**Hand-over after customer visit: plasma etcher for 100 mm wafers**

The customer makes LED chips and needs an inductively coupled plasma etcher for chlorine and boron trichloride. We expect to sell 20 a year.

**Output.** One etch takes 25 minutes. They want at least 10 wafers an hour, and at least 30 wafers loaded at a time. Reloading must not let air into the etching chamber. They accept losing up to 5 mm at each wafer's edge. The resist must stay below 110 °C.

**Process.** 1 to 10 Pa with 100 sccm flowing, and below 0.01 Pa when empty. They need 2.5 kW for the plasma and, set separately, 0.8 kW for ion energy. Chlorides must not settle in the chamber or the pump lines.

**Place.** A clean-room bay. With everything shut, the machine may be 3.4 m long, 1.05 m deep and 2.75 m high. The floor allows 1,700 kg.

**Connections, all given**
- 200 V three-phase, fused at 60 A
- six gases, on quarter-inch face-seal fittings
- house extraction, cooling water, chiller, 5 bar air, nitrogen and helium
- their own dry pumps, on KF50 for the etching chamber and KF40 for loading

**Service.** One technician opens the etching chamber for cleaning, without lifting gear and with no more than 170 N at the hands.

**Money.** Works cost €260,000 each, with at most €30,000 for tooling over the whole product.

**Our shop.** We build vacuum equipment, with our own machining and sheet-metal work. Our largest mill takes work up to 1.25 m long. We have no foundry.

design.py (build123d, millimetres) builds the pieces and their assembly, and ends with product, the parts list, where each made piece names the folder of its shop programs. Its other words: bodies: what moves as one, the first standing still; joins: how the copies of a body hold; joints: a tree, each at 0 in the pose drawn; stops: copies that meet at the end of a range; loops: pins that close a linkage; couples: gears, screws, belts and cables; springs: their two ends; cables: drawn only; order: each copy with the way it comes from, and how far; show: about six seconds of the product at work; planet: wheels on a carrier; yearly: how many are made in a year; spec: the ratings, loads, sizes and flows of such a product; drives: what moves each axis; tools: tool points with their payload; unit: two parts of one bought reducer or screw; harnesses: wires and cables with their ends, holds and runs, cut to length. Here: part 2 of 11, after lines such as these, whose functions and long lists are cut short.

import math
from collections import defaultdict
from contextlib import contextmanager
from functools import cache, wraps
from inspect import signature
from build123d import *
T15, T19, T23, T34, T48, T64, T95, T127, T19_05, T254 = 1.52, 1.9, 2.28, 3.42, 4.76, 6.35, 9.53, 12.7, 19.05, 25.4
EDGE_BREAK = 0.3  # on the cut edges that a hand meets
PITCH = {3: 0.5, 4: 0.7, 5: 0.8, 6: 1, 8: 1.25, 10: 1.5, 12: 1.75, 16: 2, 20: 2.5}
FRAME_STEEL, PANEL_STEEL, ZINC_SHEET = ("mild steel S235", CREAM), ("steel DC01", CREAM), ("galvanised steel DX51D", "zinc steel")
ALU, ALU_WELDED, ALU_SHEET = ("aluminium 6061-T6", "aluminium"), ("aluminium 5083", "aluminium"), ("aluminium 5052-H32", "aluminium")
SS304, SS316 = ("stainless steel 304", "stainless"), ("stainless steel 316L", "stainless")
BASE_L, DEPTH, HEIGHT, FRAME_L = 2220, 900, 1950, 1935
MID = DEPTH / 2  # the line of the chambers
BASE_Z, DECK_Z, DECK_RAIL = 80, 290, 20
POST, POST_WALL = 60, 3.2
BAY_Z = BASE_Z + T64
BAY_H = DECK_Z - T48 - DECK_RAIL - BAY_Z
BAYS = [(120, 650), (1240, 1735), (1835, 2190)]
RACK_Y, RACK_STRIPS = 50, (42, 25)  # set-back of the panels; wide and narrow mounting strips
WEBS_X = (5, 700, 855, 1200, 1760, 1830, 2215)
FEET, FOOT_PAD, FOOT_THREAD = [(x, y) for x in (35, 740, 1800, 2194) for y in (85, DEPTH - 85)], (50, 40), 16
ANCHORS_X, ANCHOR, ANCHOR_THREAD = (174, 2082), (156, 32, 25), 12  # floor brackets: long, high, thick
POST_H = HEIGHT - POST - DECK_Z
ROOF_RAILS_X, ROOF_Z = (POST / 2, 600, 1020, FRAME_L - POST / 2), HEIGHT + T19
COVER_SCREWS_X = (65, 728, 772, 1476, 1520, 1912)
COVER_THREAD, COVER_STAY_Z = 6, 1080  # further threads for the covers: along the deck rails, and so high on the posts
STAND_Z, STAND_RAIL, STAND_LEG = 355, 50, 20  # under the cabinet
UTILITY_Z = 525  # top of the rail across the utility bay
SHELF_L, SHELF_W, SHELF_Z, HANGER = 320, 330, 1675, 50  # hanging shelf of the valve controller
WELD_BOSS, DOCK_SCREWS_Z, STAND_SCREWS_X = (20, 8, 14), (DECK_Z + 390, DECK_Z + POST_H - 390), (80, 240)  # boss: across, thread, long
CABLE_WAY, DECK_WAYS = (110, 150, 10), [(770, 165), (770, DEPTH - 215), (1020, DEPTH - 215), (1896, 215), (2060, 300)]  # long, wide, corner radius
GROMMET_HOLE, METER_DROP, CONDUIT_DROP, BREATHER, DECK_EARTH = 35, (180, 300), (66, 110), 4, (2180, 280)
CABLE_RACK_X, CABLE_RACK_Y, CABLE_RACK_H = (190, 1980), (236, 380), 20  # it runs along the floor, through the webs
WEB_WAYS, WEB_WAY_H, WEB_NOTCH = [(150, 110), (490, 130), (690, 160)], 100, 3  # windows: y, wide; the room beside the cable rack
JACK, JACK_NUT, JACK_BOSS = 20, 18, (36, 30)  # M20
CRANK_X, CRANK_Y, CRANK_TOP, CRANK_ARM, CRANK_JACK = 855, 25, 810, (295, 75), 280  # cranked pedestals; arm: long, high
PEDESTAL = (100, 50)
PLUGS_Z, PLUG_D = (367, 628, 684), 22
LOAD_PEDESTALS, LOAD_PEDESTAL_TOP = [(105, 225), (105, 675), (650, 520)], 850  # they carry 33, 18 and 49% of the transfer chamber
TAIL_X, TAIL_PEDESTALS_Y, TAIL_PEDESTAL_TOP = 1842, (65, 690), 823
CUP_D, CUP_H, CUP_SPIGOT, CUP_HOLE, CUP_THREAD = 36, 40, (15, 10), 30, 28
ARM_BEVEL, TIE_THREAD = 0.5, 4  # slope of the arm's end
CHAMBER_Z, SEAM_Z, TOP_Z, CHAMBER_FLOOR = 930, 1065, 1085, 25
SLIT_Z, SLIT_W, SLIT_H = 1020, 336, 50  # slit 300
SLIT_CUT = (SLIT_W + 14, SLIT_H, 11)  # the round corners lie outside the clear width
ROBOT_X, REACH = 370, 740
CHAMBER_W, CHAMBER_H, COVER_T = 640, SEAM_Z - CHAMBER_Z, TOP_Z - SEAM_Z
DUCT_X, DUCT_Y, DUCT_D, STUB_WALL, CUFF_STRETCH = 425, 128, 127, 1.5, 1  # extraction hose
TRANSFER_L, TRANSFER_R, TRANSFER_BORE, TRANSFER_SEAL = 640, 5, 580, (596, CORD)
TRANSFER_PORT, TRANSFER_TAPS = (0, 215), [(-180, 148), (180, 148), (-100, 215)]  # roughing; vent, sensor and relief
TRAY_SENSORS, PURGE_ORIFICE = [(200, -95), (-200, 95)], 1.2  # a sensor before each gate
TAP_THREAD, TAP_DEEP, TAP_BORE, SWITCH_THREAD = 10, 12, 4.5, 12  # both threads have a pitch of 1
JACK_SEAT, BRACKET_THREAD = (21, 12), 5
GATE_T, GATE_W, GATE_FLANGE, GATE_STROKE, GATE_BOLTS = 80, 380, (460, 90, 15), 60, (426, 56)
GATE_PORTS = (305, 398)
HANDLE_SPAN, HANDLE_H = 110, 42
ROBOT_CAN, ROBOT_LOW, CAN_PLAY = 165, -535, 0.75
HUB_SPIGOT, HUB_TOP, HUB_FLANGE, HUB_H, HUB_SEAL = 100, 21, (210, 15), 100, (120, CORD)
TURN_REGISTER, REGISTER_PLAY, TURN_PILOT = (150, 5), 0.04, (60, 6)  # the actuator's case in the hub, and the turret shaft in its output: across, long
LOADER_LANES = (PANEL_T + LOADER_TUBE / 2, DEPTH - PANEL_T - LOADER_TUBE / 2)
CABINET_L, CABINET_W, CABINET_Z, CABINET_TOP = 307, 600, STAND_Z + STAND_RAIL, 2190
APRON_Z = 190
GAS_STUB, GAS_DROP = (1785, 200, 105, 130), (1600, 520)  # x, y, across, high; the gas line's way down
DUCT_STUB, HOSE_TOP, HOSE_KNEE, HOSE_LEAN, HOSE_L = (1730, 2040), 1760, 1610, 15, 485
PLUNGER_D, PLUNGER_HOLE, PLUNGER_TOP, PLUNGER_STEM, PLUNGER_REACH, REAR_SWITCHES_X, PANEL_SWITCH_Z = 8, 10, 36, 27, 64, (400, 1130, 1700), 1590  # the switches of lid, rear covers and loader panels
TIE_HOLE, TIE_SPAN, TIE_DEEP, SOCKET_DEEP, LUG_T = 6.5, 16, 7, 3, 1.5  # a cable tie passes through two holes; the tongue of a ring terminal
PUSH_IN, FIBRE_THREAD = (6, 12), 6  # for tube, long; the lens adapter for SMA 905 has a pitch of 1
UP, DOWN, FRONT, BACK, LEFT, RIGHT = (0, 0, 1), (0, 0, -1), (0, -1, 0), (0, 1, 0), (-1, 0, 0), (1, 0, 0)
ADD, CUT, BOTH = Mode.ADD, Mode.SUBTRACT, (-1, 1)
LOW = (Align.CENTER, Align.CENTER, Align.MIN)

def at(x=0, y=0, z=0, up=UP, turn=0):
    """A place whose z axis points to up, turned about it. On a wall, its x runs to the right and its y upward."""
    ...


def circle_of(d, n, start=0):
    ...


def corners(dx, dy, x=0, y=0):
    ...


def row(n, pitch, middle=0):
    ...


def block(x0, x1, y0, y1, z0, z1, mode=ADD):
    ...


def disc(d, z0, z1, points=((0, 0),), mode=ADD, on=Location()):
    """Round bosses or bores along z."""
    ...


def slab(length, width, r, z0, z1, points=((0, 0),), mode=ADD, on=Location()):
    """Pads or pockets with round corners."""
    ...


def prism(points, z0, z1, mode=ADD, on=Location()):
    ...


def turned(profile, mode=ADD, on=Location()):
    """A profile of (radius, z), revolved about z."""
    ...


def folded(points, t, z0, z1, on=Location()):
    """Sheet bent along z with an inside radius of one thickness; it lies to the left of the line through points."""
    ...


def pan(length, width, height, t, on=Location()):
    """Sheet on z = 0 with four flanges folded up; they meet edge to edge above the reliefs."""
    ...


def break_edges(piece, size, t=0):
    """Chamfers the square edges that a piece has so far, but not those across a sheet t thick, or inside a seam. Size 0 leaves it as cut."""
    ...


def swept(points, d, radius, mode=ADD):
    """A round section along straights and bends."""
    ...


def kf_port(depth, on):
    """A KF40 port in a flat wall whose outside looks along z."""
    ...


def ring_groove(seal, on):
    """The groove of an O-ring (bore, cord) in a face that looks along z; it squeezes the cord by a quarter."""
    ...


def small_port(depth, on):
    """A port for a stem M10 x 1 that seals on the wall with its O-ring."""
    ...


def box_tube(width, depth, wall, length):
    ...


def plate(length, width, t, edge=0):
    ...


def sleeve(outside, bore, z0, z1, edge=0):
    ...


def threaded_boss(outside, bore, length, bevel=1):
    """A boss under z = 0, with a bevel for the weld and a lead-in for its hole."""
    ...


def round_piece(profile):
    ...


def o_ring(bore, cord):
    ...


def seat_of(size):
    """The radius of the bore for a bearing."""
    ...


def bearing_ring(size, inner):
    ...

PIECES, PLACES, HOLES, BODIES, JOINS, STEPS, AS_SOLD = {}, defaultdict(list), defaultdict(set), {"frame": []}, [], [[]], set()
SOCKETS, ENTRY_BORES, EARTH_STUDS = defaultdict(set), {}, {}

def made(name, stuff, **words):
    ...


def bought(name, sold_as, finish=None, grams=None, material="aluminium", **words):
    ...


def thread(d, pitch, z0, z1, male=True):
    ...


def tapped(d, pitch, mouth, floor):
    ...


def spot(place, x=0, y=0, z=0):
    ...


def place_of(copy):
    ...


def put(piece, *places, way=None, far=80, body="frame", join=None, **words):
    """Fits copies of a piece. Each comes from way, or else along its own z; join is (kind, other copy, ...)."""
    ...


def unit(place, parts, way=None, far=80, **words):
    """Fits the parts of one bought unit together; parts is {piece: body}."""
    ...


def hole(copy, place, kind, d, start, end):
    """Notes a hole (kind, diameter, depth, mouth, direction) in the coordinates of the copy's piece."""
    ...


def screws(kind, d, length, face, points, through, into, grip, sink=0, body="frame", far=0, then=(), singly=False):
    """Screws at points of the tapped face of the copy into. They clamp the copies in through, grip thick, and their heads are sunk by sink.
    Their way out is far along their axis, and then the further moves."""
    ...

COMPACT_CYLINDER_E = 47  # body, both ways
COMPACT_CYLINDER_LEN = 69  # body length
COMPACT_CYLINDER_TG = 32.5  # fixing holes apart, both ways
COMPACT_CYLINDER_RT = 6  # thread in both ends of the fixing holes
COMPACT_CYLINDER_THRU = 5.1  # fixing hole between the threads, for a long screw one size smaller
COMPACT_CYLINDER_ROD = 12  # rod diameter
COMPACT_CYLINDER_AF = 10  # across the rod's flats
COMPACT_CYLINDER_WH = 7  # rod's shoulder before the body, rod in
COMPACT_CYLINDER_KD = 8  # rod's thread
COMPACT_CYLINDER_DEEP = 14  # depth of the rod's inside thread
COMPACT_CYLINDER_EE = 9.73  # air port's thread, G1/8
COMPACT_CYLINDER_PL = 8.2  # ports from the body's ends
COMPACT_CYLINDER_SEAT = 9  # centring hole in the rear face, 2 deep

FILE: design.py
def make_compact_cylinder_body():
    cap, half = 2 * COMPACT_CYLINDER_PL, COMPACT_CYLINDER_E / 2
    corners = [(x, y) for x in (-COMPACT_CYLINDER_TG / 2, COMPACT_CYLINDER_TG / 2) for y in (-COMPACT_CYLINDER_TG / 2, COMPACT_CYLINDER_TG / 2)]
    low, high = (Align.CENTER, Align.CENTER, Align.MIN), (Align.CENTER, Align.CENTER, Align.MAX)
    with BuildPart() as body:
        for z, side, height in ((0, COMPACT_CYLINDER_E, cap), (cap, COMPACT_CYLINDER_E - 0.6, COMPACT_CYLINDER_LEN - 2 * cap), (COMPACT_CYLINDER_LEN - cap, COMPACT_CYLINDER_E, cap)):  # cap, barrel, cap
            with BuildSketch(Plane.XY.offset(z)):
                RectangleRounded(side, side, 0.1 * COMPACT_CYLINDER_E)
            extrude(amount=height)
        with BuildSketch(Plane.XY.offset(cap)):  # T-grooves for sensors, on three sides of the barrel
            with Locations((half - 1, 0), (1 - half, 0)):
                Rectangle(3, 5.2)
            with Locations((half - 3.4, 0), (3.4 - half, 0)):
                Rectangle(2.2, 6.4)
            with Locations((0, half - 1)):
                Rectangle(5.2, 3)
            with Locations((0, half - 3.4)):
                Rectangle(6.4, 2.2)
        extrude(amount=COMPACT_CYLINDER_LEN - 2 * cap, mode=Mode.SUBTRACT)
        with Locations(*[(half - 2.4, 0, z) for z in (cap + 7.5, COMPACT_CYLINDER_LEN - cap - 7.5)]):
            Box(4.2, 5.2, 15)  # reed switches: the robot moves only while one of them is closed
        with Locations(*[(x, y, 0) for x, y in corners]):
            Cylinder(COMPACT_CYLINDER_THRU / 2, COMPACT_CYLINDER_LEN, align=low, mode=Mode.SUBTRACT)
            Cylinder(COMPACT_CYLINDER_RT / 2, 2 * COMPACT_CYLINDER_RT, align=low, mode=Mode.SUBTRACT)
        with Locations(*[(x, y, COMPACT_CYLINDER_LEN) for x, y in corners]):
            Cylinder(COMPACT_CYLINDER_RT / 2, 2 * COMPACT_CYLINDER_RT, align=high, mode=Mode.SUBTRACT)
        with Locations(*[Location((0, -half, z), (90, 0, 0)) for z in (COMPACT_CYLINDER_PL, COMPACT_CYLINDER_LEN - COMPACT_CYLINDER_PL)]):
            Cylinder(COMPACT_CYLINDER_EE / 2 + 2, PUSH_IN[1], align=low)  # air ports, with push-in fittings
            Cylinder(PUSH_IN[0] / 2 - 1, 2 * PUSH_IN[1], mode=Mode.SUBTRACT)
        Cylinder(COMPACT_CYLINDER_SEAT / 2, 2, align=low, mode=Mode.SUBTRACT)
        with Locations((0, 0, COMPACT_CYLINDER_LEN)):
            Cylinder(COMPACT_CYLINDER_ROD / 2 + 0.1, COMPACT_CYLINDER_LEN - cap, align=high, mode=Mode.SUBTRACT)
            Cylinder(COMPACT_CYLINDER_ROD / 2 + 2, 1, align=high, mode=Mode.SUBTRACT)  # the rod seal's seat
    return body.part


def make_compact_cylinder_rod():
    top = COMPACT_CYLINDER_LEN + COMPACT_CYLINDER_WH
    low, high = (Align.CENTER, Align.CENTER, Align.MIN), (Align.CENTER, Align.CENTER, Align.MAX)
    with BuildPart() as rod:
        with Locations((0, 0, top)):
            Cylinder(COMPACT_CYLINDER_ROD / 2, top - 2 * COMPACT_CYLINDER_PL - 0.5, align=high)
        chamfer(rod.faces().sort_by(Axis.Z)[-1].edges(), 0.5)
        with Locations((COMPACT_CYLINDER_AF / 2 + 5, 0, top), (-COMPACT_CYLINDER_AF / 2 - 5, 0, top)):
            Box(10, COMPACT_CYLINDER_ROD, COMPACT_CYLINDER_WH - 1, align=high, mode=Mode.SUBTRACT)  # flats for a spanner
        with Locations((0, 0, top)):
            Cylinder(COMPACT_CYLINDER_KD / 2, COMPACT_CYLINDER_DEEP, align=high, mode=Mode.SUBTRACT)
    return rod.part


VACUUM_ANGLE_VALVE_OD = 55  # flange's outside diameter
VACUUM_ANGLE_VALVE_TH = 3  # flange's thickness at the rim
VACUUM_ANGLE_VALVE_REC = 41.2  # recess for the centering ring or gasket
VACUUM_ANGLE_VALVE_RD = 2.5  # depth of the recess
VACUUM_ANGLE_VALVE_BEVEL = 0.268  # rise of a KF flange's back, tan 15 deg
VACUUM_ANGLE_VALVE_TUBE = 44.5  # tube, outside
VACUUM_ANGLE_VALVE_BORE = 40  # clear bore
VACUUM_ANGLE_VALVE_A = 65  # axis to each face
VACUUM_ANGLE_VALVE_BODY = 64  # body diameter
VACUUM_ANGLE_VALVE_H = 211  # overall height


def vacuum_angle_valve_helper(long, bore):  # a flange with its face on z = 0 and its tube up to long
    back = VACUUM_ANGLE_VALVE_TH + VACUUM_ANGLE_VALVE_BEVEL * (VACUUM_ANGLE_VALVE_OD - VACUUM_ANGLE_VALVE_TUBE) / 2
    with BuildPart() as port:
        with BuildSketch(Plane.XZ):
            Polygon((bore / 2, VACUUM_ANGLE_VALVE_RD), (VACUUM_ANGLE_VALVE_REC / 2, VACUUM_ANGLE_VALVE_RD), (VACUUM_ANGLE_VALVE_REC / 2, 0), (VACUUM_ANGLE_VALVE_OD / 2, 0), (VACUUM_ANGLE_VALVE_OD / 2, VACUUM_ANGLE_VALVE_TH), (VACUUM_ANGLE_VALVE_TUBE / 2, back), (VACUUM_ANGLE_VALVE_TUBE / 2, long), (bore / 2, long), align=None)
        revolve(axis=Axis.Z)
    return port.part


def make_vacuum_angle_valve_body():
    low, top = VACUUM_ANGLE_VALVE_A - VACUUM_ANGLE_VALVE_TUBE / 2 - 3, VACUUM_ANGLE_VALVE_A + VACUUM_ANGLE_VALVE_TUBE / 2 + 8
    actuator = vacuum_angle_valve_actuator()
    with BuildPart() as body:
        add(actuator)
        add(vacuum_angle_valve_helper(low + 1, VACUUM_ANGLE_VALVE_BORE))
        add(vacuum_angle_valve_helper(VACUUM_ANGLE_VALVE_A, VACUUM_ANGLE_VALVE_BORE).moved(Location((VACUUM_ANGLE_VALVE_A, 0, VACUUM_ANGLE_VALVE_A), (0, -90, 0))))
        with Locations((0, 0, low)):
            Cylinder(VACUUM_ANGLE_VALVE_BODY / 2, top - low, align=(Align.CENTER, Align.CENTER, Align.MIN))
        with Locations((0, 0, low + 3)):
            Cylinder(VACUUM_ANGLE_VALVE_BODY / 2 - 2.5, top - low - 6, align=(Align.CENTER, Align.CENTER, Align.MIN), mode=Mode.SUBTRACT)
        with Locations((0, 0, low - 1)):
            Cylinder(VACUUM_ANGLE_VALVE_BORE / 2, 5, align=(Align.CENTER, Align.CENTER, Align.MIN), mode=Mode.SUBTRACT)  # seat
        with Locations(Location((0, 0, VACUUM_ANGLE_VALVE_A), (0, 90, 0))):
            Cylinder(VACUUM_ANGLE_VALVE_BORE / 2, VACUUM_ANGLE_VALVE_BODY / 2 + 1, align=(Align.CENTER, Align.CENTER, Align.MIN), mode=Mode.SUBTRACT)
    return body.part


def vacuum_angle_valve_actuator():
    top = VACUUM_ANGLE_VALVE_A + VACUUM_ANGLE_VALVE_TUBE / 2 + 8
    with BuildPart() as actuator:
        with Locations((0, 0, top)):
            Box(VACUUM_ANGLE_VALVE_BODY, VACUUM_ANGLE_VALVE_BODY, 8, align=(Align.CENTER, Align.CENTER, Align.MIN))  # bonnet
            Cylinder(VACUUM_ANGLE_VALVE_BODY / 2 - 1, VACUUM_ANGLE_VALVE_H - top - 6, align=(Align.CENTER, Align.CENTER, Align.MIN))
            Cylinder(5, VACUUM_ANGLE_VALVE_H - top, align=(Align.CENTER, Align.CENTER, Align.MIN))  # air port
        with Locations((0, 0, VACUUM_ANGLE_VALVE_H - 3)):
            Cylinder(2.5, 6, mode=Mode.SUBTRACT)
    return actuator.part


SERVO_MOTOR_SQ = 60  # flange square
SERVO_MOTOR_BOLTS = 70  # bolt circle, four holes at 45 degrees
SERVO_MOTOR_HOLE = 5.5  # clear hole
SERVO_MOTOR_N = 50  # spigot diameter h7
SERVO_MOTOR_T = 3  # spigot height
SERVO_MOTOR_LA = 7.5  # flange thickness
SERVO_MOTOR_D = 14  # shaft diameter h6
SERVO_MOTOR_E = 30  # shaft length from the flange's face
SERVO_MOTOR_F = 5  # key width
SERVO_MOTOR_TAP = 5  # centre thread
SERVO_MOTOR_LB = 136  # length behind the flange's face
SERVO_MOTOR_ENC = 56  # encoder cover, width


def make_servo_motor_housing():
    top = (Align.CENTER, Align.CENTER, Align.MAX)
    with BuildPart() as housing:
        Box(SERVO_MOTOR_SQ, SERVO_MOTOR_SQ, SERVO_MOTOR_LB - 0.3 * SERVO_MOTOR_ENC, align=top)
        chamfer(housing.edges().filter_by(Axis.Z), 0.06 * SERVO_MOTOR_SQ)
        with Locations((0, 0, -SERVO_MOTOR_LA)):
            with PolarLocations(SERVO_MOTOR_BOLTS / 2, 4, 45):
                Cylinder(SERVO_MOTOR_HOLE, SERVO_MOTOR_LB, align=top, mode=Mode.SUBTRACT)  # room for the screws
        with Locations((0, 0, 0.3 * SERVO_MOTOR_ENC - SERVO_MOTOR_LB)):
            Box(SERVO_MOTOR_ENC, SERVO_MOTOR_ENC, 0.3 * SERVO_MOTOR_ENC, align=top)  # encoder cover
        with Locations((0, 0, SERVO_MOTOR_T / 2)):
            Cylinder(SERVO_MOTOR_N / 2, SERVO_MOTOR_T)
        with PolarLocations(SERVO_MOTOR_BOLTS / 2, 4, 45):
            Cylinder(SERVO_MOTOR_HOLE / 2, 3 * SERVO_MOTOR_LA, mode=Mode.SUBTRACT)
        with Locations((0, SERVO_MOTOR_SQ / 2, -0.55 * SERVO_MOTOR_LB), (0, SERVO_MOTOR_SQ / 2, 0.45 * SERVO_MOTOR_ENC - SERVO_MOTOR_LB)):
            Box(0.3 * SERVO_MOTOR_SQ, 0.3 * SERVO_MOTOR_SQ, 0.2 * SERVO_MOTOR_ENC)  # plug bases
        with Locations((0, 0, SERVO_MOTOR_T)):
            Cylinder(SERVO_MOTOR_D / 2 + 0.1, SERVO_MOTOR_T + 0.8 * SERVO_MOTOR_LB, align=top, mode=Mode.SUBTRACT)
    return housing.part


def make_servo_motor_shaft():
    with BuildPart() as shaft:
        with Locations((0, 0, SERVO_MOTOR_E)):
            Cylinder(SERVO_MOTOR_D / 2, SERVO_MOTOR_E + 0.75 * SERVO_MOTOR_LB, align=(Align.CENTER, Align.CENTER, Align.MAX))
        chamfer(shaft.edges().group_by(Axis.Z)[-1], SERVO_MOTOR_D * 0.04)
        with Locations((0, SERVO_MOTOR_D / 2 + 0.4 * SERVO_MOTOR_F, 0.58 * SERVO_MOTOR_E)):
            Box(SERVO_MOTOR_F, SERVO_MOTOR_D / 2, 0.6 * SERVO_MOTOR_E, align=(Align.CENTER, Align.MAX, Align.CENTER))  # key
        with Locations((0, 0, SERVO_MOTOR_E)):
            Cylinder(SERVO_MOTOR_TAP / 2, 4 * SERVO_MOTOR_TAP, mode=Mode.SUBTRACT)
    return shaft.part


EMERGENCY_STOP_D = 22  # threaded body in the hole
EMERGENCY_STOP_COLLAR = 29.5  # collar diameter
EMERGENCY_STOP_COLLAR_H = 11  # collar height
EMERGENCY_STOP_HEAD = 40  # mushroom head diameter
EMERGENCY_STOP_HEAD_H = 19  # head height
EMERGENCY_STOP_RISE = 39  # head's top above the panel
EMERGENCY_STOP_TRAVEL = 5  # travel to the latch
EMERGENCY_STOP_MAX_PANEL = 5  # thickest panel
EMERGENCY_STOP_NUT_H = 6  # fixing ring height
EMERGENCY_STOP_DEEP = 47  # depth behind the panel's front
EMERGENCY_STOP_BLOCK_W = 10  # width of one contact block
EMERGENCY_STOP_BLOCK_L = 38  # length of the contact blocks
EMERGENCY_STOP_BLOCKS = 2  # contact blocks side by side
EMERGENCY_STOP_SCREW = 5.5  # head of a terminal screw, turned from behind


def make_emergency_stop_body():
    with BuildPart() as body:
        Cylinder(EMERGENCY_STOP_COLLAR / 2, EMERGENCY_STOP_COLLAR_H, align=(Align.CENTER, Align.CENTER, Align.MIN))
        fillet(body.edges().group_by(Axis.Z)[-1], 1.2)
        turned([(0, -2), (32, -2), (35, 34), (32, 34), (29, 0), (0, 0)])  # guard collar
        block(-40, 40, -17, 17, 12, 34, CUT)
        Cylinder(EMERGENCY_STOP_D / 2, EMERGENCY_STOP_MAX_PANEL + EMERGENCY_STOP_NUT_H + 2, rotation=(180, 0, 0), align=(Align.CENTER, Align.CENTER, Align.MIN))
        with Locations((0, 0, EMERGENCY_STOP_COLLAR_H)):
            Cylinder(0.41 * EMERGENCY_STOP_D + 0.15, 2 * EMERGENCY_STOP_TRAVEL + 2, mode=Mode.SUBTRACT)  # the head's stem slides here
    return body.part


def make_emergency_stop_head():
    with BuildPart() as head:
        with Locations((0, 0, EMERGENCY_STOP_RISE - EMERGENCY_STOP_HEAD_H / 2)):
            Cylinder(EMERGENCY_STOP_HEAD / 2, EMERGENCY_STOP_HEAD_H)
        fillet(head.edges().group_by(Axis.Z)[-1], 0.5 * EMERGENCY_STOP_HEAD_H)
        fillet(head.edges().group_by(Axis.Z)[0], 1.5)
        with Locations((0, 0, EMERGENCY_STOP_COLLAR_H - 0.8)):
            Cylinder(0.41 * EMERGENCY_STOP_D, EMERGENCY_STOP_RISE - EMERGENCY_STOP_COLLAR_H - 2, align=(Align.CENTER, Align.CENTER, Align.MIN))
        with BuildSketch(Plane.XY.offset(EMERGENCY_STOP_RISE)):  # arrows that show the way to turn
            for a in (0, 120, 240):
                SlotArc(CenterArc((0, 0), 0.19 * EMERGENCY_STOP_HEAD, a, 60), 0.035 * EMERGENCY_STOP_HEAD)
                with Locations(Location((0.19 * EMERGENCY_STOP_HEAD * math.cos(math.radians(a)), 0.19 * EMERGENCY_STOP_HEAD * math.sin(math.radians(a)), 0), (0, 0, a + 30))):
                    RegularPolygon(0.07 * EMERGENCY_STOP_HEAD, 3)
        extrude(amount=-0.7, mode=Mode.SUBTRACT)
    return head.part


def make_emergency_stop_contacts():
    top = -EMERGENCY_STOP_MAX_PANEL - EMERGENCY_STOP_NUT_H - 2
    with BuildPart() as contacts:
        with Locations((0, 0, top - 3)):
            Box(EMERGENCY_STOP_COLLAR, EMERGENCY_STOP_COLLAR, 6)  # coupling on the body's end
        fillet(contacts.edges().filter_by(Axis.Z), 2)
        with Locations((0, 0, (top - 6 - EMERGENCY_STOP_DEEP) / 2)):
            with GridLocations(EMERGENCY_STOP_BLOCK_W, 0, EMERGENCY_STOP_BLOCKS, 1):
                Box(EMERGENCY_STOP_BLOCK_W - 0.3, EMERGENCY_STOP_BLOCK_L, EMERGENCY_STOP_DEEP + top - 6)
        with GridLocations(EMERGENCY_STOP_BLOCK_W, EMERGENCY_STOP_BLOCK_L, EMERGENCY_STOP_BLOCKS, 2):
            with Locations((0, 0, 8 - EMERGENCY_STOP_DEEP)):
                Box(4.5, 12, 4.5, mode=Mode.SUBTRACT)  # the wire goes in at the block's end
        with GridLocations(EMERGENCY_STOP_BLOCK_W, EMERGENCY_STOP_BLOCK_L - 10, EMERGENCY_STOP_BLOCKS, 2):
            with Locations((0, 0, -EMERGENCY_STOP_DEEP)):
                Cylinder(EMERGENCY_STOP_SCREW / 2 + 0.5, 6, mode=Mode.SUBTRACT)
            with Locations((0, 0, 2.2 - EMERGENCY_STOP_DEEP)):
                Cylinder(EMERGENCY_STOP_SCREW / 2, 2.4)  # terminal screw, sunk
            with Locations((0, 0, 1 - EMERGENCY_STOP_DEEP)):
                Box(EMERGENCY_STOP_SCREW, 1, 1.6, mode=Mode.SUBTRACT)
    return contacts.part


def sold_unit(sold_as, parts):
    for name, (material, finish, grams, *threads) in parts.items():
        PIECES[name] = {"bought": sold_as, "material": material, "finish": finish, "grams": grams, **({"threads": threads} if threads else {})}
        AS_SOLD.add(name)


sold_unit("compact air cylinder 32 x 25, inside thread M8, with a reed switch for each end of the stroke", {
    "Compact cylinder body": ("aluminium", "aluminium", 294,
                              *[tapped(6, 1, (x, y, z0), (x, y, z1)) for x, y in corners(COMPACT_CYLINDER_TG, COMPACT_CYLINDER_TG) for z0, z1 in ((0, 12), (69, 57))]),
    "Compact cylinder rod": ("stainless steel", "stainless steel", 51.5, *thread(8, 1.25, 76, 62, False))})
sold_unit("vacuum angle valve KF40, air to open", {"Vacuum angle valve body": ("stainless steel 304", "stainless", 631)})
sold_unit("AC servo motor 60 flange, 0.4 kW, 3000 rpm, brake", {
    "Servo motor housing": ("aluminium and steel", "black paint", 1357), "Servo motor shaft": ("steel C45", "steel", 203, *thread(5, 0.8, 30, 20, False))})
sold_unit("emergency stop button 22 mm, 40 mm head, guard collar, twist release, 2 NC", {
    "Emergency stop body": ("pa6", "yellow plastic", 34, *thread(22, 1.5, -13, -0.5)), "Emergency stop head": ("pa6", "red plastic", 14),
    "Emergency stop contacts": ("pa6", "grey plastic", 28)})


# ======================================================================== base and frame
@made("Floor plate", FRAME_STEEL)
def make_floor_plate(edge=EDGE_BREAK):
    with BuildPart() as floor:
        block(0, BASE_L, 0, DEPTH, 0, T64)
        break_edges(floor, edge, T64)
        disc(FOOT_THREAD + 2, 0, T64, FEET, CUT)
    return floor.part


@made("Foot pad", FRAME_STEEL, threads=thread(FOOT_THREAD, PITCH[FOOT_THREAD], 0, T19_05, False))
def make_foot_pad():
    with BuildPart() as pad:
        Box(*FOOT_PAD, T19_05, align=LOW)
        disc(FOOT_THREAD, 0, T19_05, mode=CUT)
    return pad.part


@bought("Levelling foot", "levelling foot M16 x 65, steel base 60, 1000 kg", "zinc steel", 330, "zinc steel", threads=thread(16, 2, 28, BASE_Z + 13))
def make_levelling_foot():
    with BuildPart() as foot:
        turned([(0, 0), (30, 0), (30, 6), (14, 18), (8, 18), (8, BASE_Z + 13), (0, BASE_Z + 13)])
        prism(circle_of(27.7, 6), 18, 28)
    return foot.part


@made("Anchor block", FRAME_STEEL)
def make_anchor_block():
    with BuildPart() as anchor:
        Box(*ANCHOR, align=LOW)
        disc(ANCHOR_THREAD, 0, ANCHOR[2], [(x, 0) for x in row(2, 80)], CUT)  # for the floor angle
    return anchor.part


def cheek(length, edge=0):
    with BuildPart() as channel:
        folded([(-length / 2, POST), (-length / 2, 0), (length / 2, 0), (length / 2, POST)], T34, 0, BAY_H)
        break_edges(channel, edge, T34)
    return channel.part


@made("Left cheek", FRAME_STEEL)
def make_left_cheek():
    return cheek(BAYS[0][0])


@made("Middle cheek", FRAME_STEEL)
def make_middle_cheek(edge=EDGE_BREAK):
    return cheek(BAYS[1][0] - BAYS[0][1], edge)


@made("Right cheek", FRAME_STEEL)
def make_right_cheek():
    return cheek(BAYS[2][0] - BAYS[1][1])


@made("Base corner", FRAME_STEEL)
def make_base_corner():
    return breathing(box_tube(BASE_L - BAYS[2][1], POST, POST_WALL, BAY_H), LEFT)


@made("Base web", FRAME_STEEL)
def make_base_web():
    with BuildPart() as web:
        Box(DEPTH - 2 * POST, BAY_H + DECK_RAIL, T34)
        for y, wide in WEB_WAYS:
            slab(wide, WEB_WAY_H, 30, -T34, T34, [(y - MID, 0)], CUT)
        front, back = CABLE_RACK_Y
        slab(back - front + 2 * WEB_NOTCH, 2 * WEB_WAY_H, 30, -T34, T34, [((front + back) / 2 - MID, -WEB_WAY_H / 2)], CUT)  # open below, for the cable rack
    return web.part


@made("Cable rack", FRAME_STEEL)
def make_cable_rack(edge=EDGE_BREAK):
    """A channel on its flanges: the harnesses are tied to its back, each in its lane, clear of water on the floor."""
    front, back = CABLE_RACK_Y
    with BuildPart() as rack:
        folded([(back, 0), (back, CABLE_RACK_H), (front, CABLE_RACK_H), (front, 0)], T19, *CABLE_RACK_X, at(up=RIGHT))
        break_edges(rack, edge, T19)
    return rack.part


@made("Base end", FRAME_STEEL)
def make_base_end():
    with BuildPart() as end:
        Box(DEPTH - 2 * POST, BAY_H + DECK_RAIL, T34)
        slab(160, 50, 20, -T34, T34, [(-150, 50)], CUT)  # cable way
    return end.part


@made("Wide rack strip", FRAME_STEEL)
def make_wide_rack_strip():
    return plate(RACK_STRIPS[0], BAY_H, T34)


@made("Rack strip", FRAME_STEEL)
def make_rack_strip():
    return plate(RACK_STRIPS[1], BAY_H, T34)


@made("Deck rail", FRAME_STEEL)
def make_deck_rail():
    return box_tube(POST, DECK_RAIL, POST_WALL, BASE_L)


@made("Deck", FRAME_STEEL)
def make_deck(edge=EDGE_BREAK):
    with BuildPart() as deck:
        block(0, BASE_L, 0, DEPTH, 0, T48)
        slab(*CABLE_WAY, 0, T48, DECK_WAYS, CUT)
        disc(30, 0, T48, [CONDUIT_DROP], CUT)
        break_edges(deck, edge, T48)
    return deck.part


def edge_guard(length, width, r, t):
    """A channel round an opening in a sheet that lies under z = 0."""
    with BuildPart() as guard:
        slab(length, width, r, -t, 0)
        for z in (0, -t - 1.5):
            slab(length + 8, width + 8, r + 4, z, z + 1.5)
        slab(length - 3, width - 3, r - 1.5, -t - 1.5, 1.5, mode=CUT)
    return guard.part


@bought("Edge guard", "grommet strip for 5 mm plate, 500 long", "grey rubber", 18, "rubber EPDM", flexible=True)
def make_edge_guard():
    return edge_guard(*CABLE_WAY, T48)


@bought("Grommet", "rubber grommet for a 35 mm hole, 35 x 28, 2 mm panel", "black rubber", 5.3, "rubber", flexible=True)
def make_grommet():
    r, lip = GROMMET_HOLE / 2, 2.2
    return round_piece([(14, lip), (14, -T19 - lip), (20, -T19 - lip), (21, -T19), (r, -T19), (r, 0), (21, 0), (20, lip)])

def pierced(tube, d, places, side, aside=0):
    """A tube with a row of holes in one wall."""
    with BuildPart() as piece:
        add(tube)
        disc(d, 0, POST, [(aside, z) for z in places], CUT, at(up=side))
    return piece.part


def breathing(tube, side):
    """A tube that is welded shut at both ends breathes through one hole"""
    return pierced(tube, BREATHER, [20], side)


@made("Weld boss", FRAME_STEEL, threads=thread(WELD_BOSS[1], PITCH[WELD_BOSS[1]], 0, -WELD_BOSS[2], False))
def make_weld_boss():
    """Its weld fills the bevel through the tube's wall, and is dressed flush."""
    return threaded_boss(WELD_BOSS[0] - 0.2, *WELD_BOSS[1:], bevel=3)


@made("Front left post", FRAME_STEEL)
def make_front_left_post():
    """Upside down it is the rear one too."""
    return pierced(box_tube(POST, POST, POST_WALL, POST_H), WELD_BOSS[0], [z - DECK_Z for z in DOCK_SCREWS_Z], LEFT, POST / 2 - LOADER_LANES[0])


@made("Post", FRAME_STEEL)
def make_post():
    """One drilling serves all three; on the two beside the cabinet the threads for the water box look to the right."""
    return pierced(box_tube(POST, POST, POST_WALL, POST_H), COVER_THREAD, [COVER_STAY_Z - DECK_Z], LEFT)


@made("Front top rail", FRAME_STEEL)
def make_front_top_rail():
    return box_tube(POST, POST, POST_WALL, FRAME_L)


@made("Rear top rail", FRAME_STEEL)
def make_rear_top_rail():
    return pierced(pierced(box_tube(POST, POST, POST_WALL, BASE_L), SWITCH_THREAD, REAR_SWITCHES_X, LEFT), PLUNGER_HOLE, REAR_SWITCHES_X, RIGHT)


@bought("Tube plug", "tube end plug or cap, plug for tube 60 x 60 x 3.2", "#d6d4c6 plastic", 19, "polyethylene")
def make_tube_plug():
    bore = POST - 2 * POST_WALL
    with BuildPart() as plug:
        slab(POST, POST, 1.5 * POST_WALL, 0, 5)
        fillet(plug.faces().sort_by(Axis.Z)[-1].edges(), 2)
        slab(bore - 2.4, bore - 2.4, 1, -17, 0)
        for z in row(4, 3.7, -9):
            slab(bore + 0.08, bore + 0.08, 0.5 * POST_WALL, z, z + 0.9)  # ribs
        slab(bore - 5.6, bore - 5.6, 0.5, -17, 0, mode=CUT)
    return plug.part


@made("Roof rail", FRAME_STEEL)
def make_roof_rail():
    return box_tube(POST, POST, POST_WALL, DEPTH - 2 * POST)


@made("Roof", PANEL_STEEL)
def make_roof(edge=EDGE_BREAK):
    with BuildPart() as roof:
        block(5, FRAME_L - 2, 5, DEPTH - 5, 0, T19)
        break_edges(roof, edge, T19)
        disc(DUCT_D + 0.4, 0, T19, [(DUCT_X, DUCT_Y)], CUT)
        disc(60, 0, T19, [GAS_DROP], CUT)
        disc(GROMMET_HOLE, 0, T19, [METER_DROP], CUT)
    return roof.part


@made("Stand rail", FRAME_STEEL)
def make_stand_rail():
    return pierced(box_tube(POST, STAND_RAIL, POST_WALL, BASE_L - FRAME_L), WELD_BOSS[0], STAND_SCREWS_X, BACK)


@made("Stand leg", FRAME_STEEL)
def make_stand_leg():
    return breathing(box_tube(STAND_LEG, POST, 2, STAND_Z - DECK_Z), RIGHT)


@made("Utility rail", FRAME_STEEL)
def make_utility_rail():
    return breathing(box_tube(POST, POST, POST_WALL, BASE_L - POST - FRAME_L), FRONT)


@made("Shelf hanger", FRAME_STEEL)
def make_shelf_hanger(edge=EDGE_BREAK):
    with BuildPart() as hanger:
        folded([(-HANGER, 0), (0, 0), (0, SHELF_W - 10)], T23, 0, HEIGHT - POST - SHELF_Z)
        break_edges(hanger, edge, T23)
    return hanger.part


@made("Shelf", FRAME_STEEL)
def make_shelf(edge=EDGE_BREAK):
    with BuildPart() as shelf:
        pan(SHELF_L - POST, SHELF_W, 25, T23)
        break_edges(shelf, edge, T23)
    return shelf.part


@made("Cranked pedestal", FRAME_STEEL)
def make_cranked_pedestal():
    tube = box_tube(*PEDESTAL, POST_WALL, CRANK_TOP - T34 - DECK_Z)
    with BuildPart() as upright:
        add(tube)
        disc(PLUG_D, 0, PEDESTAL[1], [(0, z - DECK_Z) for z in PLUGS_Z], CUT, at(up=FRONT))
    return upright.part


@made("Pedestal arm", FRAME_STEEL)
def make_pedestal_arm():
    length, high = CRANK_ARM[0] - PEDESTAL[1], CRANK_ARM[1]
    tube = box_tube(PEDESTAL[0], high, POST_WALL, length)
    with BuildPart() as arm:
        add(tube)
        split(bisect_by=Plane((0, high / 2, length), z_dir=(0, ARM_BEVEL, -1)))
        disc(JACK_BOSS[0], 0, high, mode=CUT, on=at(z=CRANK_JACK - CRANK_Y - PEDESTAL[1], up=BACK))
    return arm.part


@made("Arm end plate", FRAME_STEEL)
def make_arm_end_plate():
    with BuildPart() as end:
        slab(PEDESTAL[0] - POST_WALL, round(CRANK_ARM[1] * math.hypot(1, ARM_BEVEL) - POST_WALL), POST_WALL, 0, T23)
    return end.part


@made("Pedestal top", FRAME_STEEL)
def make_pedestal_top():
    with BuildPart() as top:
        slab(PEDESTAL[0], CRANK_ARM[0], 5, 0, T34, [(0, CRANK_ARM[0] / 2)])
        disc(JACK_BOSS[0], 0, T34, [(0, CRANK_JACK - CRANK_Y)], CUT)
        disc(16, 0, T34, [(0, 32)], CUT)
    return top.part


@made("Jack boss", FRAME_STEEL, threads=thread(JACK, PITCH[JACK], 0, -JACK_BOSS[1], False))
def make_jack_boss():
    return threaded_boss(JACK_BOSS[0] - 0.4, JACK, JACK_BOSS[1])


@made("Load pedestal", FRAME_STEEL)
def make_load_pedestal():
    tube = box_tube(*PEDESTAL, POST_WALL, LOAD_PEDESTAL_TOP - T19_05 - DECK_Z)
    with BuildPart() as upright:
        add(tube)
        disc(TIE_THREAD, 0, PEDESTAL[1], [(0, z) for z in row(6, 80, 290)], CUT, at(up=FRONT))  # for cable ties
    return upright.part


@made("Tail pedestal", FRAME_STEEL)
def make_tail_pedestal():
    return box_tube(POST, POST, POST_WALL, TAIL_PEDESTAL_TOP - T19_05 - DECK_Z)


def pedestal_cap(length, width):
    with BuildPart() as cap:
        slab(length, width, 5, -T19_05, 0)
        disc(JACK, -T19_05, 0, mode=CUT)  # M20
    return cap.part


@made("Load pedestal cap", FRAME_STEEL, threads=thread(JACK, PITCH[JACK], 0, -T19_05, False))
def make_load_pedestal_cap():
    return pedestal_cap(*PEDESTAL)


@made("Tail pedestal cap", FRAME_STEEL, threads=thread(JACK, PITCH[JACK], 0, -T19_05, False))
def make_tail_pedestal_cap():
    return pedestal_cap(POST, POST)


@bought("Jack stud", "ROD M20x160")
def make_jack_stud():
    return sleeve(JACK, 0, -160, 0)


@bought("Jack nut", "ISO4032 M20")
def make_jack_nut():
    with BuildPart() as nut:
        prism(circle_of(34.6, 6), 0, JACK_NUT)
        disc(JACK, 0, JACK_NUT, mode=CUT)
    return nut.part


@made("Jack cup", SS304, threads=thread(JACK, PITCH[JACK], -CUP_H, CUP_THREAD - CUP_H, False))
def make_jack_cup():
    r, pilot, high, floor = CUP_D / 2, CUP_SPIGOT[0] / 2, CUP_SPIGOT[1], CUP_HOLE - CUP_H  # the gates locate the chambers, which slide 3 each way on the cups
    return round_piece([(JACK / 2, -CUP_H), (r - 1, -CUP_H), (r, 1 - CUP_H), (r, -1), (r - 1, 0), (pilot, 0), (pilot, high - 1), (pilot - 1, high), (0, high), (0, floor), (JACK / 2, floor)])


@bought("Hole plug", "hole plug 22", "black plastic", 2, "PA6")
def make_hole_plug():
    r = PLUG_D / 2
    return round_piece([(0, 0), (r - 1.1, 0), (r - 1.1, -9), (r - 0.4, -9), (r + 0.4, -POST_WALL - 0.1), (r - 0.1, -POST_WALL - 0.1), (r - 0.1, 0), (r + 3, 0), (r + 2, 1.5), (0, 2)])


def fit_earth_stud(name, face, on, body="frame"):
    """A screw for one ring terminal, whose wire leaves along the face's x. Its thread is masked in coating, and carries the earth into the piece."""
    screws("Cap", 6, 10, face, [(0, 0)], [], on, LUG_T, body=body)
    EARTH_STUDS[name] = BODIES[body][-1], face


def build_frame():
    sides = [(0, 0), (DEPTH, 180)]  # y of the face, and the turn
    floor = put("Floor plate", at(z=BASE_Z))
    put("Foot pad", *[at(x, y, BASE_Z, DOWN) for x, y in FEET], join=("weld", floor))
    put("Anchor block", *[at(x, y, BASE_Z - ANCHOR[1] / 2, up) for x in ANCHORS_X for y, up in ((ANCHOR[2], FRONT), (DEPTH - ANCHOR[2], BACK))], join=("weld", floor))
    for piece, x0, x1 in (("Left cheek", 0, BAYS[0][0]), ("Middle cheek", BAYS[0][1], BAYS[1][0]), ("Right cheek", BAYS[1][1], BAYS[2][0])):
        put(piece, *[at((x0 + x1) / 2, y, BAY_Z, turn=turn) for y, turn in sides], join=("weld", floor))
    lanes = (POST / 2, DEPTH - POST / 2)
    put("Base corner", *[at((BAYS[2][1] + BASE_L) / 2, y, BAY_Z) for y in lanes], join=("weld", floor))
    for bay, up in ((0, FRONT), (0, BACK), (1, FRONT), (1, BACK), (2, FRONT)):
        half = (BAYS[bay][1] - BAYS[bay][0] - RACK_STRIPS[bay > 0]) / 2
        for turn in (0, 180):
            neighbour = ("Left cheek", "Middle cheek", "Right cheek", "Base corner")[bay + ((turn == 0) == (up == FRONT))]
            put("Rack strip" if bay else "Wide rack strip", bay_face(bay, up) * Rot(0, 0, turn) * Pos(half, 0, -T34), join=("weld", f"{neighbour}-{1 + (up == BACK)}"))
    web_z = BAY_Z + (BAY_H + DECK_RAIL) / 2
    put("Cable rack", at(z=BAY_Z), join=("weld", floor))
    put("Base web", *[at(x, MID, web_z, RIGHT) for x in WEBS_X[1:-1]], way=UP, far=220, join=("weld", floor))
    put("Base end", *[at(x, MID, web_z, RIGHT) for x in (WEBS_X[0], WEBS_X[-1])], way=UP, far=220, join=("weld", floor))
    webs = [f"{piece}-{k + 1}" for piece in ("Base web", "Base end") for k in range(len(PLACES[piece]))]
    for k, y in enumerate(lanes, 1):
        put("Deck rail", at(0, y, DECK_Z - T48 - DECK_RAIL / 2, RIGHT), way=UP, join=("weld", f"Left cheek-{k}", f"Middle cheek-{k}", f"Right cheek-{k}", f"Base corner-{k}", *webs))
    on_deck = ("weld", put("Deck", at(z=DECK_Z - T48), join=("weld", "Deck rail-1", "Deck rail-2", *webs)))

    cranks = [at(CRANK_X, y, turn=turn) for y, turn in sides]
    for side, (_, turn) in zip(cranks, sides):
        upright = put("Cranked pedestal", side * at(0, CRANK_Y + PEDESTAL[1] / 2, DECK_Z, turn=turn), join=on_deck)  # the holes of both look to the front
        arm = put("Pedestal arm", side * at(0, CRANK_Y + PEDESTAL[1], CRANK_TOP - T34 - CRANK_ARM[1] / 2, BACK), way=UP, join=("weld", upright))
        top = put("Pedestal top", side * at(0, CRANK_Y, CRANK_TOP - T34), join=("weld", upright, arm))
        put("Jack boss", side * at(0, CRANK_JACK, CRANK_TOP), join=("weld", top))
        end = Pos(0, 0, CRANK_ARM[0] - PEDESTAL[1] - ARM_BEVEL * CRANK_ARM[1] / 2) * Rot(math.degrees(math.atan(ARM_BEVEL)), 0, 0)
        put("Arm end plate", place_of(arm) * end, join=("weld", arm))
    tails = [(TAIL_X, y) for y in TAIL_PEDESTALS_Y]
    for piece, points, top in (("Load pedestal", LOAD_PEDESTALS, LOAD_PEDESTAL_TOP), ("Tail pedestal", tails, TAIL_PEDESTAL_TOP)):
        for x, y in points:
            put(piece + " cap", at(x, y, top), join=("weld", put(piece, at(x, y, DECK_Z), join=on_deck)))

    for place, dock in zip((at(POST / 2, lanes[0], DECK_Z), at(POST / 2, lanes[1], DECK_Z + POST_H) * Rot(180, 0, 0)), LOADER_LANES):
        put("Weld boss", *[at(0, dock, z, LEFT) for z in DOCK_SCREWS_Z], join=("weld", put("Front left post", place, way=UP, join=on_deck)))
    put("Post", *[at(FRAME_L - POST / 2, y, DECK_Z, turn=90) for y in lanes], at(BASE_L - POST / 2, lanes[1], DECK_Z), join=on_deck)
    put("Utility rail", at(FRAME_L, lanes[1], UTILITY_Z - POST / 2, RIGHT), way=BACK, join=("weld", "Post-2", "Post-3"))
    rear = CABINET_W - POST / 2
    put("Stand leg", at(BASE_L - STAND_LEG / 2, lanes[0], DECK_Z), at(BASE_L - STAND_LEG / 2, rear, DECK_Z), at(FRAME_L + STAND_LEG / 2, rear, DECK_Z), join=on_deck)
    put("Stand rail", at(FRAME_L, lanes[0], STAND_Z + STAND_RAIL / 2, RIGHT), way=FRONT, join=("weld", "Post-1", "Stand leg-1"))
    put("Stand rail", at(FRAME_L, rear, STAND_Z + STAND_RAIL / 2, RIGHT), way=UP, join=("weld", "Stand leg-2", "Stand leg-3"))
    for k, y in enumerate((lanes[0], rear), 1):
        put("Weld boss", *[at(FRAME_L + x, y, CABINET_Z) for x in STAND_SCREWS_X], join=("weld", f"Stand rail-{k}"))
    put("Cable apron", at(BASE_L, 0, APRON_Z), way=RIGHT, join=("weld", "Stand leg-1", "Stand leg-2"))
    rail_z = HEIGHT - POST / 2
    rails = (put("Front top rail", at(0, lanes[0], rail_z, RIGHT), way=UP, join=("weld", "Front left post-1", "Post-1")),
             put("Rear top rail", at(0, lanes[1], rail_z, RIGHT), way=UP, join=("weld", "Front left post-2", "Post-2", "Post-3")))
    put("Roof rail", *[at(x, POST, rail_z, BACK) for x in ROOF_RAILS_X], way=UP, join=("weld", *rails))
    hanger = put("Shelf hanger", at(SHELF_L - 5, 5, SHELF_Z), way=DOWN, join=("weld", rails[0]))
    put("Shelf", at((POST + SHELF_L) / 2, SHELF_W / 2, SHELF_Z, DOWN), join=("weld", hanger, "Front left post-1"))
    roof = put("Roof", at(z=HEIGHT), join=("weld", *rails))
    put("Duct stub", at(DUCT_X, DUCT_Y, DUCT_STUB[0]), far=260, join=("weld", roof))

    put("Levelling foot", *[at(x, y) for x, y in FEET], way=DOWN)
    put("Edge guard", *[at(x, y, DECK_Z) for x, y in DECK_WAYS], far=30, join=("snap", "Deck-1"))
    put("Grommet", at(*METER_DROP, ROOF_Z), join=("snap", roof))
    put("Tube plug", at(BASE_L, lanes[1], rail_z, RIGHT), join=("press", rails[1]))
    fit_earth_stud("deck", at(*DECK_EARTH, DECK_Z, turn=180), "Deck-1")
    put("Hole plug", *[at(CRANK_X, CRANK_Y, z, FRONT) for z in PLUGS_Z], join=("snap", "Cranked pedestal-1"))
    screws("Cap", COVER_THREAD, 10, at(0, 0, rail_z, FRONT), [(x, 0) for x in COVER_SCREWS_X], [], rails[0], 0)
    for x in COVER_SCREWS_X:
        hole(rails[1], at(x, DEPTH, rail_z, BACK), "tapped", COVER_THREAD, 0, 13)  # the rear covers keep their screws
        for k, (y, side) in enumerate(((0, FRONT), (DEPTH, BACK)), 1):
            hole(f"Deck rail-{k}", at(x, y, DECK_Z - T48 - DECK_RAIL / 2, side), "tapped", COVER_THREAD, 0, 13)
    for x, y, z in [spot(side, 0, CRANK_JACK, CRANK_TOP) for side in cranks] + [(x, y, LOAD_PEDESTAL_TOP) for x, y in LOAD_PEDESTALS]:
        put("Jack stud", at(x, y, CHAMBER_Z - 15), far=160)
        put("Jack nut", at(x, y, z), far=160)
        put("Jack cup", at(x, y, CHAMBER_Z))
    for x, y in tails:
        put("Jack stud", at(x, y, CHAMBER_Z + 25), far=160)
        put("Jack nut", at(x, y, TAIL_PEDESTAL_TOP), at(x, y, CHAMBER_Z - T254 - JACK_NUT), far=160)


def bay_face(bay, up):
    """The middle of a bay, in the plane of its mounting strips."""
    return at(sum(BAYS[bay]) / 2, RACK_Y if up == FRONT else DEPTH - RACK_Y, BAY_Z + BAY_H / 2, up)


# ======================================================================== transfer chamber, robot and gates
def cut_slit(start, end, on):
    slab(*SLIT_CUT, start, end, mode=CUT, on=on)  # slit 300


@made("Transfer chamber", ALU)
def make_transfer_chamber():
    with BuildPart() as chamber:
        Box(TRANSFER_L, CHAMBER_W, CHAMBER_H, align=LOW)
        break_edges(chamber, EDGE_BREAK)
        slab(TRANSFER_L, CHAMBER_W, TRANSFER_R, 0, CHAMBER_H, mode=Mode.INTERSECT)  # the chamfers run out in the round corners
        disc(TRANSFER_BORE, CHAMBER_FLOOR, CHAMBER_H, mode=CUT)
        disc(HUB_SPIGOT, 0, CHAMBER_FLOOR, mode=CUT)
        cut_slit(-TRANSFER_L / 2, TRANSFER_L / 2, at(z=SLIT_Z - CHAMBER_Z, up=RIGHT))
        ring_groove(TRANSFER_SEAL, at(z=CHAMBER_H))
        kf_port(CHAMBER_FLOOR, at(*TRANSFER_PORT, up=DOWN))
        disc(JACK_SEAT[0], 0, JACK_SEAT[1], [(x - ROBOT_X, y - MID) for x, y in LOAD_PEDESTALS], CUT)  # seats of the jacks
        disc(BRACKET_THREAD, -10, 0, [p for x in row(2, 460) for p in corners(30, 44, x)], CUT, at(0, -CHAMBER_W / 2, 62, FRONT))  # for sensor brackets
        for x, y in TRANSFER_TAPS + TRAY_SENSORS:
            small_port(CHAMBER_FLOOR, at(x, y, up=DOWN))
    return chamber.part


@made("Transfer lid", ("aluminium 6061-T6", "#93645e anodised"))
def make_transfer_lid():
    with BuildPart() as lid:
        slab(TRANSFER_L - 4, CHAMBER_W, TRANSFER_R, 0, COVER_T)
    return lid.part


@bought("Transfer lid seal", "ORING 596x5.3")
def make_transfer_lid_seal():
    return o_ring(*TRANSFER_SEAL)


@bought("Bow handle", "bow handle 110, with feet", "grey paint", 110)
def make_bow_handle():
    x = HANDLE_SPAN / 2
    with BuildPart() as handle:
        swept([(-x, 0, 2), (-x, 0, HANDLE_H), (x, 0, HANDLE_H), (x, 0, 2)], 14, 20)
        slab(36, 18, 4, 0, 4, [(s * (x + 9), 0) for s in BOTH])
    return handle.part


def fit_handle(place, on, body="frame"):
    screws("Button", 4, 12, place, [(s * (HANDLE_SPAN / 2 + 19), 0) for s in BOTH], [put("Bow handle", place, body=body)], on, 4, body=body)


STEM = thread(TAP_THREAD, 1, -8, 0)
PURGE_INLET, PURGE_PILOT, SENSOR_TOP = at(17, 0, 14, RIGHT), 78, 62


def air_valve():
    turned([(0, -8), (5, -8), (5, 0), (11, 0), (11, 34), (18, 34), (18, 66), (15, 69), (5, 69), (5, PURGE_PILOT), (0, PURGE_PILOT)])
    slab(34, 28, 3, 0, 28)


@bought("Purge valve", "angle diaphragm valve, air to open, stem M10 x 1 with O-ring and orifice 1.2, inlet M12 x 1", "stainless", 280, "stainless steel 316",
        threads=[*STEM, {"male": True, "d": 12, "pitch": 1, "from": spot(PURGE_INLET), "to": spot(PURGE_INLET, z=8)}])
def make_purge_valve():
    with BuildPart() as valve:
        air_valve()
        disc(12, 0, 8, on=PURGE_INLET)
        disc(PURGE_ORIFICE, -8, 0, mode=CUT)
        disc(TAP_BORE, -6, 18, mode=CUT)
        disc(TAP_BORE + 1, -21, 8, mode=CUT, on=PURGE_INLET)
    return valve.part


@bought("Vacuum sensor", "Pirani and piezo transducer, 1500 to 0.0001 mbar, stem M10 x 1 with O-ring, 24 V 1 W", "#3a6fb0 paint", 170, "stainless steel 304", threads=STEM)
def make_vacuum_sensor():
    with BuildPart() as sensor:
        disc(TAP_THREAD, -8, SENSOR_TOP)
        prism(circle_of(22, 6), 0, 10)
        slab(38, 38, 4, 14, SENSOR_TOP - 10)
        disc(TAP_BORE, -8, 8, mode=CUT)
    return sensor.part


@bought("Relief valve", "vacuum-tight relief valve, opens at 3 kPa over the room, stem M10 x 1 with O-ring", "stainless", 70, "stainless steel 316", threads=STEM)
def make_relief_valve():
    """It passes the 35 l/min of the purge valve's orifice at 5 kPa."""
    with BuildPart() as valve:
        turned([(0, -8), (5, -8), (5, 8), (13, 8), (13, 32), (11, 34), (0, 34)])
        prism(circle_of(22, 6), 0, 8)
        disc(TAP_BORE, -8, 14, mode=CUT)
        disc(5, 24, 34, circle_of(14, 4), CUT)  # outlets
    return valve.part


TRAY_SENSOR_TOP = 42


@bought("Tray sensor", "reflective light sensor behind a sapphire window, range 120, stem M10 x 1 with O-ring, 24 V", "stainless", 45, "stainless steel 304", threads=STEM)
def make_tray_sensor():
    """No gate, lift or elevator moves unless the tray is seen where it should be."""
    with BuildPart() as sensor:
        turned([(0, -8), (5, -8), (5, 0), (8, 0), (8, TRAY_SENSOR_TOP - 6), (3, TRAY_SENSOR_TOP), (0, TRAY_SENSOR_TOP)])
        prism(circle_of(22, 6), 0, 8)
    return sensor.part


def fit_vent(ports, fitting, turn):
    """Nitrogen lets a chamber up to air; its sensor frees the door or the gates at equal pressure."""
    put("Purge valve", ports[0], far=20)
    put(fitting, ports[0] * PURGE_INLET * Rot(0, 0, turn), far=12)
    put("Vacuum sensor", ports[1], far=20)
    put("Relief valve", ports[2], far=20)


SLIT_VALVE = "slit valve 50 x 336, air driven, flanged, with FKM seals and reed switches"


@bought("Gate body", SLIT_VALVE, "aluminium", 12700)
def make_gate_body():
    """The slit runs along x through the origin; the bonnet stands on +z."""
    width, high, t = GATE_FLANGE
    with BuildPart() as body:
        block(-GATE_T / 2, GATE_T / 2, -GATE_W / 2, GATE_W / 2, -high / 2, high / 2)
        block(-32, 32, -GATE_W / 2, GATE_W / 2, 0, 125)
        block(-37, 37, -GATE_W / 2 - 8, GATE_W / 2 + 8, 125, 140)  # bonnet
        for s in BOTH:
            block(s * GATE_T / 2, s * (GATE_T / 2 - t), -width / 2, width / 2, -high / 2, high / 2)
        block(-18, 18, -SLIT_W / 2 - 14.3, SLIT_W / 2 + 14.3, -33, 33 + GATE_STROKE, CUT)  # the gate's room
        cut_slit(-GATE_T, GATE_T, at(up=RIGHT))
        slab(74, 200, 6, 140, 152)
        disc(50, 152, 275)  # bellows housing
        disc(20, 152, 275, [(0, y) for y in row(2, 160)])  # guide posts
        slab(78, 200, 6, 275, 290)
        slab(77, 77, 10, 290, 415)  # cylinder, bore 63
        disc(14, 38, 56, [(0, z) for z in GATE_PORTS], on=at(up=BACK))  # air ports
        disc(20.2, 0, 400, mode=CUT)
    return body.part


@bought("Gate", SLIT_VALVE, "aluminium", 2100)
def make_gate():
    with BuildPart() as gate:
        Box(35.6, SLIT_W + 28, 66)
        disc(20, 0, 320)
    return gate.part


def fit_gate(place, body, chambers, **words):
    """Bolts a slit valve to the chambers, given as {side along x: copy}."""
    housing = unit(place, {"Gate body": "frame", "Gate": body}, **words)[0]
    for side, chamber in chambers.items():
        bolt_gate(housing, side, chamber)


def bolt_gate(housing, side, chamber):
    x = place_of(housing).position.X + side * GATE_T / 2
    screws("Hex", 8, 30, at(x, MID, SLIT_Z, (-side, 0, 0)), corners(*GATE_BOLTS), [housing], chamber, GATE_FLANGE[2], then=[(0, 0, 450), (150, 0, 0), (0, -DEPTH, 0)])


@made("Robot hub", ALU)
def make_robot_hub():
    """The register of the turn actuator is ground true to the lower bearing's seat."""
    register, skirt = (TURN_REGISTER[0] + REGISTER_PLAY) / 2, -HUB_H - TURN_REGISTER[1]
    seat, flange, t, barrel, spigot = seat_of("6010"), HUB_FLANGE[0] / 2, HUB_FLANGE[1], ROBOT_CAN / 2 - STUB_WALL - CAN_PLAY, HUB_SPIGOT / 2 - 0.05
    with BuildPart() as hub:
        turned([(seat, -HUB_H), (register, -HUB_H), (register, skirt + 1), (register + 0.5, skirt), (barrel, skirt), (barrel, -t), (flange, -t), (flange, 0),
                (spigot, 0), (spigot, HUB_TOP - 1), (spigot - 1, HUB_TOP), (seat, HUB_TOP), (seat, -5), (seat - 4, -5), (seat - 4, 16 - HUB_H), (seat, 16 - HUB_H)])
        ring_groove(HUB_SEAL, at())
    return hub.part


@bought("Robot hub seal", "ORING 120x5.3")
def make_robot_hub_seal():
    return o_ring(*HUB_SEAL)


@bought("Turret bearing outer ring", "BEARING 6010")
def make_turret_bearing_outer_ring():
    return bearing_ring("6010", False)


@bought("Turret bearing inner ring", "BEARING 6010")
def make_turret_bearing_inner_ring():
    return bearing_ring("6010", True)
